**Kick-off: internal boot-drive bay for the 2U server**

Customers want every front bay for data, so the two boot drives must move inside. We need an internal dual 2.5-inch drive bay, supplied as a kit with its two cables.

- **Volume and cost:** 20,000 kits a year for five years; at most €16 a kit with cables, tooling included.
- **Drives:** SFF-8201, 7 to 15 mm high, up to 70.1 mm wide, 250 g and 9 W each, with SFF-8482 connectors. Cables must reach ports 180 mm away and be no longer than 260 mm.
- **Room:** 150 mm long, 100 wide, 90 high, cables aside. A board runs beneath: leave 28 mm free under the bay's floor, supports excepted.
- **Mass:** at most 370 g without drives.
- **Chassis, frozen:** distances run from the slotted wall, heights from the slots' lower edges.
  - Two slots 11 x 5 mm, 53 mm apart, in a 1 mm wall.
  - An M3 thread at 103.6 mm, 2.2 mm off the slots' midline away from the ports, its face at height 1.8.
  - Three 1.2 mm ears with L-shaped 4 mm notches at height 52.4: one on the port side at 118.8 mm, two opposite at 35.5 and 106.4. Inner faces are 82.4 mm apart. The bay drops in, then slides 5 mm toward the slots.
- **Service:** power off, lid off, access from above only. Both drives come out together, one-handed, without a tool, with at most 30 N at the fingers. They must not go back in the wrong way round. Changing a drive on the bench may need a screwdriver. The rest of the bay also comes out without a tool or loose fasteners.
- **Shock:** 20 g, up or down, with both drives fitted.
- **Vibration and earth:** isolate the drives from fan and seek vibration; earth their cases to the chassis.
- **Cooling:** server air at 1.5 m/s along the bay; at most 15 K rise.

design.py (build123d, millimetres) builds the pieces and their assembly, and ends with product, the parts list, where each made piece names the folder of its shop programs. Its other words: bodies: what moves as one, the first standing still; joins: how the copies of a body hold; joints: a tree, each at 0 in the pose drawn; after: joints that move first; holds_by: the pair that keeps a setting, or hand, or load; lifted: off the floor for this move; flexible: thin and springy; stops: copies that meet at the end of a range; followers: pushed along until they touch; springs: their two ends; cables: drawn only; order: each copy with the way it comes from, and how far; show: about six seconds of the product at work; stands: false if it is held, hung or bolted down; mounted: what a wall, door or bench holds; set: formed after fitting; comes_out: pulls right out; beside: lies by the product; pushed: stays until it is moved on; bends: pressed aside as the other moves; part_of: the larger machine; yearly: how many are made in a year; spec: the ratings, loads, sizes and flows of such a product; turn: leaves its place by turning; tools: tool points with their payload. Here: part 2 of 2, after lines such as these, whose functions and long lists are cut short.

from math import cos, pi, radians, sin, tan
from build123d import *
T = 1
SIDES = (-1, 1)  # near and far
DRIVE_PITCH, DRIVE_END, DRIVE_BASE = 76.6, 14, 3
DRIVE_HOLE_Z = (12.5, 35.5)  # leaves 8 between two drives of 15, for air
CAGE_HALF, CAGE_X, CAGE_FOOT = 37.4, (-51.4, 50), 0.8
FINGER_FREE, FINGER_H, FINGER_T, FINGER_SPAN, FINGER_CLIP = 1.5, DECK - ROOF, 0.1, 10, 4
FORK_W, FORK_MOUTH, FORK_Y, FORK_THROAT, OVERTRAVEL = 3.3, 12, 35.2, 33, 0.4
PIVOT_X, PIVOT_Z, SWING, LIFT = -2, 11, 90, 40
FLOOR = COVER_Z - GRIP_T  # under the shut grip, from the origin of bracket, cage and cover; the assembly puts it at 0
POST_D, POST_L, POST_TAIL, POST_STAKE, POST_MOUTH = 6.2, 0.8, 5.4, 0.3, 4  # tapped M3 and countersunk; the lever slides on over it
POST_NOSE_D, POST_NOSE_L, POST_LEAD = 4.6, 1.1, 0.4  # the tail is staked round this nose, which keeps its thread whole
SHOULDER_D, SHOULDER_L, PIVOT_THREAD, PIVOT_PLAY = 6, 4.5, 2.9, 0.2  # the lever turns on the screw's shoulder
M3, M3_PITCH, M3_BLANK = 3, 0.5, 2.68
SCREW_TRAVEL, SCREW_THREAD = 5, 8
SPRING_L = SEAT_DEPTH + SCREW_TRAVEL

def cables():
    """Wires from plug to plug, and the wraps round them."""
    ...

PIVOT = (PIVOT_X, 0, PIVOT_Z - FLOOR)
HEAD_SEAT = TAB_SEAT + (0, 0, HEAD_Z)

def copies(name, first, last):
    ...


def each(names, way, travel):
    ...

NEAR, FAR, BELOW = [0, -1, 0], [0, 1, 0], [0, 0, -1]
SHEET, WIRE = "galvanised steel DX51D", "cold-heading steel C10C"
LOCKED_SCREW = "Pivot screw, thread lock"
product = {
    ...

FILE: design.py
    "mounted": ["Support bracket-1"],  # by its hooks, its studs and the thumb screw, the other way up
    "beside": copies("Drive screw", 1, 8),

    "pieces": {
        "Support bracket": {"folder": "bracket", "material": SHEET, "finish": "zinc steel"},
        "Cage": {"folder": "cage", "material": SHEET, "finish": "zinc steel"},
        "Cover": {"folder": "cover", "material": SHEET, "finish": "zinc steel"},
        "Lever": {"folder": "lever", "material": "PA6-GF30", "finish": "black plastic"},
        "Cam pin": {"folder": "cam_pin", "material": WIRE, "finish": "zinc steel", "set": True},
        "Stud": {"folder": "stud", "material": WIRE, "finish": "zinc steel", "set": True},
        "Stop pin": {"folder": "stop_pin", "material": WIRE, "finish": "zinc steel", "set": True},
        "Pivot post": {"folder": "pivot_post", "material": WIRE, "finish": "zinc steel", "set": True,
                       "threads": [{"male": False, "d": M3, "pitch": M3_PITCH, "from": [0, 0, POST_L], "to": [0, 0, -T - POST_NOSE_L]}]},
        LOCKED_SCREW: {"folder": "pivot_screw", "material": WIRE, "finish": "zinc steel",
                        "threads": [{"male": True, "d": M3, "pitch": M3_PITCH, "from": [0, 0, -SHOULDER_L], "to": [0, 0, -SHOULDER_L - PIVOT_THREAD]}]},
        "Ferrule": {"folder": "ferrule", "material": WIRE, "finish": "zinc steel", "set": True},
        "Thumb screw": {"folder": "thumb_screw", "material": WIRE, "finish": "zinc steel"},
        "Knob": {"folder": "knob", "material": "PC-ABS", "finish": "#3c70b0 plastic", "set": True},
        "Spring": {"folder": "spring", "material": "stainless steel 304", "finish": "stainless steel"},
        "Rivet": {"bought": "tubular rivet 2.5 x 0.3 x 3.5, DIN 7340, steel, grips 2", "material": "zinc steel", "finish": "zinc steel", "grams": 0.08, "set": True},
        "Grommet": {"bought": "drive damping grommet for a 4 mm shoulder, 5.4 mm hole, 1 mm panel", "material": "rubber", "finish": "black rubber", "grams": 0.1},
        "Drive screw": {"bought": "drive damping shoulder screw M3 x 2, shoulder 4 x 3.1, wafer head 7 x 0.8, T10", "material": "zinc steel", "finish": "zinc steel", "grams": 0.6},
        "Wave washer": {"bought": "wave spring washer 6.4 x 11 x 0.12, free 1.3, for 6 mm shaft, 12 N", "material": "spring steel", "finish": "bright steel", "grams": 0.06, "flexible": True},
        "Finger strip": {"bought": "clip-on EMI finger strip for 1 mm sheet, 8 fingers at 6, stainless 301 x 0.1, free height 1.5, 22 N at 0.8",
                         "material": "stainless spring steel 301", "finish": "stainless steel", "grams": 0.5, "flexible": True},
        "Cable plug": {"bought": "SAS drive cable 230 mm, power and data, 29-way SFF-8482 receptacle at each end, 1.5 A a contact",
                       "material": "PBT-GF30 V0", "finish": "black plastic", "grams": 12},
    },
    "bodies": {
        "bracket": ["Support bracket-1"],
        "cage": ["Cage-1", "Cover-1", *copies("Grommet", 1, 8), *copies("Rivet", 1, 6),
                 *[copy for name in ("Finger strip", "Stop pin", "Wave washer", "Pivot post", LOCKED_SCREW) for copy in copies(name, 1, 2)]],
        "lever": ["Lever-1"],
        "thumb screw": ["Thumb screw-1", "Knob-1"],
    },
    "joins": [
        *[[pin, "Support bracket-1", "stake"] for pin in [*copies("Cam pin", 1, 2), *copies("Stud", 1, 3), "Ferrule-1"]],
        # The rivets are set through cover and cage, and so hold the cover
        *[[pin, "Cage-1", "stake"] for pin in [*copies("Stop pin", 1, 2), *copies("Pivot post", 1, 2), *copies("Rivet", 1, 6)]],
        *[[clip, "Cage-1", "clamp"] for clip in copies("Finger strip", 1, 2)],
        ["Knob-1", "Thumb screw-1", "overmould"],
    ],
    "joints": [
        # Both hooks hold the cage, and only when it is home; on its way the hand carries it by the lever
        {"name": "cage", "type": "slide", "on": "bracket", "moves": "cage", "at": PIVOT, "axis": BELOW, "range": [-OVERTRAVEL, LIFT],
         "after": {"lever": SWING}, "comes_out": True, "lifted": True, "holds_by": ["Lever-1", "Cam pin-1"]},
        {"name": "lever", "type": "hinge", "on": "cage", "moves": "lever", "at": PIVOT, "axis": NEAR, "range": [0, SWING],
         "lifted": True, "holds_by": ["Wave washer-1", "Lever-1"]},
        {"name": "thumb", "type": "turn-slide", "on": "bracket", "moves": "thumb screw", "at": HEAD_SEAT, "axis": [0, 0, 1],
         "range": {"slide": [0, SCREW_TRAVEL]}},
    ],
    "stops": [
        {"joint": "cage", "at": -OVERTRAVEL, "between": ["Cage-1", "Cam pin-1"]},
        {"joint": "lever", "at": 0, "between": ["Lever-1", "Cover-1"]},
        {"joint": "lever", "at": SWING, "between": ["Lever-1", "Stop pin-1"]},
        {"joint": "thumb.slide", "at": 0, "between": ["Knob-1", "Ferrule-1"]},
        {"joint": "thumb.slide", "at": SCREW_TRAVEL, "between": ["Thumb screw-1", "Ferrule-1"]},
    ],
    # Both cams draw the cage home, and their detents press it a little further, against the finger strips
    "followers": [{"joint": "cage", "between": ["Lever-1", "Cam pin-1"], "pushed": True}],
    "bends": [[fingers, "Support bracket-1"] for fingers in copies("Finger strip", 1, 2)],
    "springs": [{"copy": "Spring-1", "from": ["thumb screw", HEAD_SEAT], "to": ["bracket", HEAD_SEAT + (0, 0, SPRING_L)]}],
    "cables": cables(),
    "order": [
        # The captive screw is closed on its own, and then flared into the tab
        {"put": ["Ferrule-1"]},
        each(["Spring-1"], BELOW, 20),
        # The knob is moulded round the head, not pushed on; its lip is rolled in once it is over the ferrule
        {"group": "knob", "steps": [{"put": ["Thumb screw-1"]}, each(["Knob-1"], BELOW, 12)]},
        each(["@knob"], BELOW, 40),
        each(["Support bracket-1"], [0, 0, 1], 70),
        each(["Cam pin-1", "Stud-1"], NEAR, 10),
        each(["Cam pin-2", *copies("Stud", 2, 3)], FAR, 10),
        {"group": "cage", "steps": [
            {"put": ["Cage-1"]},
            each(["Pivot post-1", "Stop pin-1", *copies("Grommet", 1, 4)], NEAR, 10),
            each(["Pivot post-2", "Stop pin-2", *copies("Grommet", 5, 8)], FAR, 10),
            *[each([f"Finger strip-{k}"], [side, 0, 0], 15) for k, side in enumerate(SIDES, 1)],
            each(["Cover-1"], BELOW, 20),
            each(["Wave washer-1", *copies("Rivet", 1, 3)], NEAR, 10),
            each(["Wave washer-2", *copies("Rivet", 4, 6)], FAR, 10),
        ]},
        each(["@cage"], BELOW, 45),
        # The lever slides on upright, and is swung shut once its screws are in, not before
        {"put": ["Lever-1"], "turn": {"at": PIVOT, "axis": NEAR, "angle": SWING}, "path": [[-0.5, 0, 0], [0, 0, -30]]},
        *[each([f"{LOCKED_SCREW}-{k}"], way, 15) for k, way in ((1, NEAR), (2, FAR))],
        each([*copies("Drive screw", 1, 8), *copies("Cable plug", 1, 4)], [0, 0, 1], 30),  # only laid beside the bay
    ],
    "show": [
        {"move": {"lever": SWING}, "seconds": 1.2},
        {"move": {"cage": LIFT}, "seconds": 1.2},
        {"move": {"thumb.slide": SCREW_TRAVEL, "thumb.turn": 720}, "seconds": 0.8},
        {"move": {"thumb.slide": 0, "thumb.turn": 0}, "seconds": 0.8},
        {"move": {"cage": FINGER_FREE - FINGER_H}, "seconds": 1.2},
        {"move": {"lever": 0}, "seconds": 1.2},
        {"move": {"cage": 0}, "seconds": 0.1},  # the click: the finger strips push the pins in behind the detents
    ],
    "spec": {
        "mates": [["Cage-1", "drive 2.5 bay"], ["Thumb screw-1", "M3"]],
        "swap": {"pull": BELOW, "grip": "Lever-1", "release": "lever", "tools": False},  # the cage, unplugged; its drives then need a screwdriver
        "air": {"in": [-1, 0, 0], "watts": 18, "rise": 15},  # the heat of two drives, in the server's air; the bay itself draws none
        # A shock of 20 g: on the loaded cage, and on its two drives of 250 g, put on one seat though eight share it
        "loads": [{"on": "Cage-1", "newtons": 131, "way": BELOW},
                  {"on": "Cage-1", "newtons": 100, "way": BELOW, "at": [DRIVE_PITCH / 2, CAGE_HALF, DRIVE_HOLE_Z[1] - FLOOR]},
                  {"joint": "lever", "newtons": 30}],
    },
}
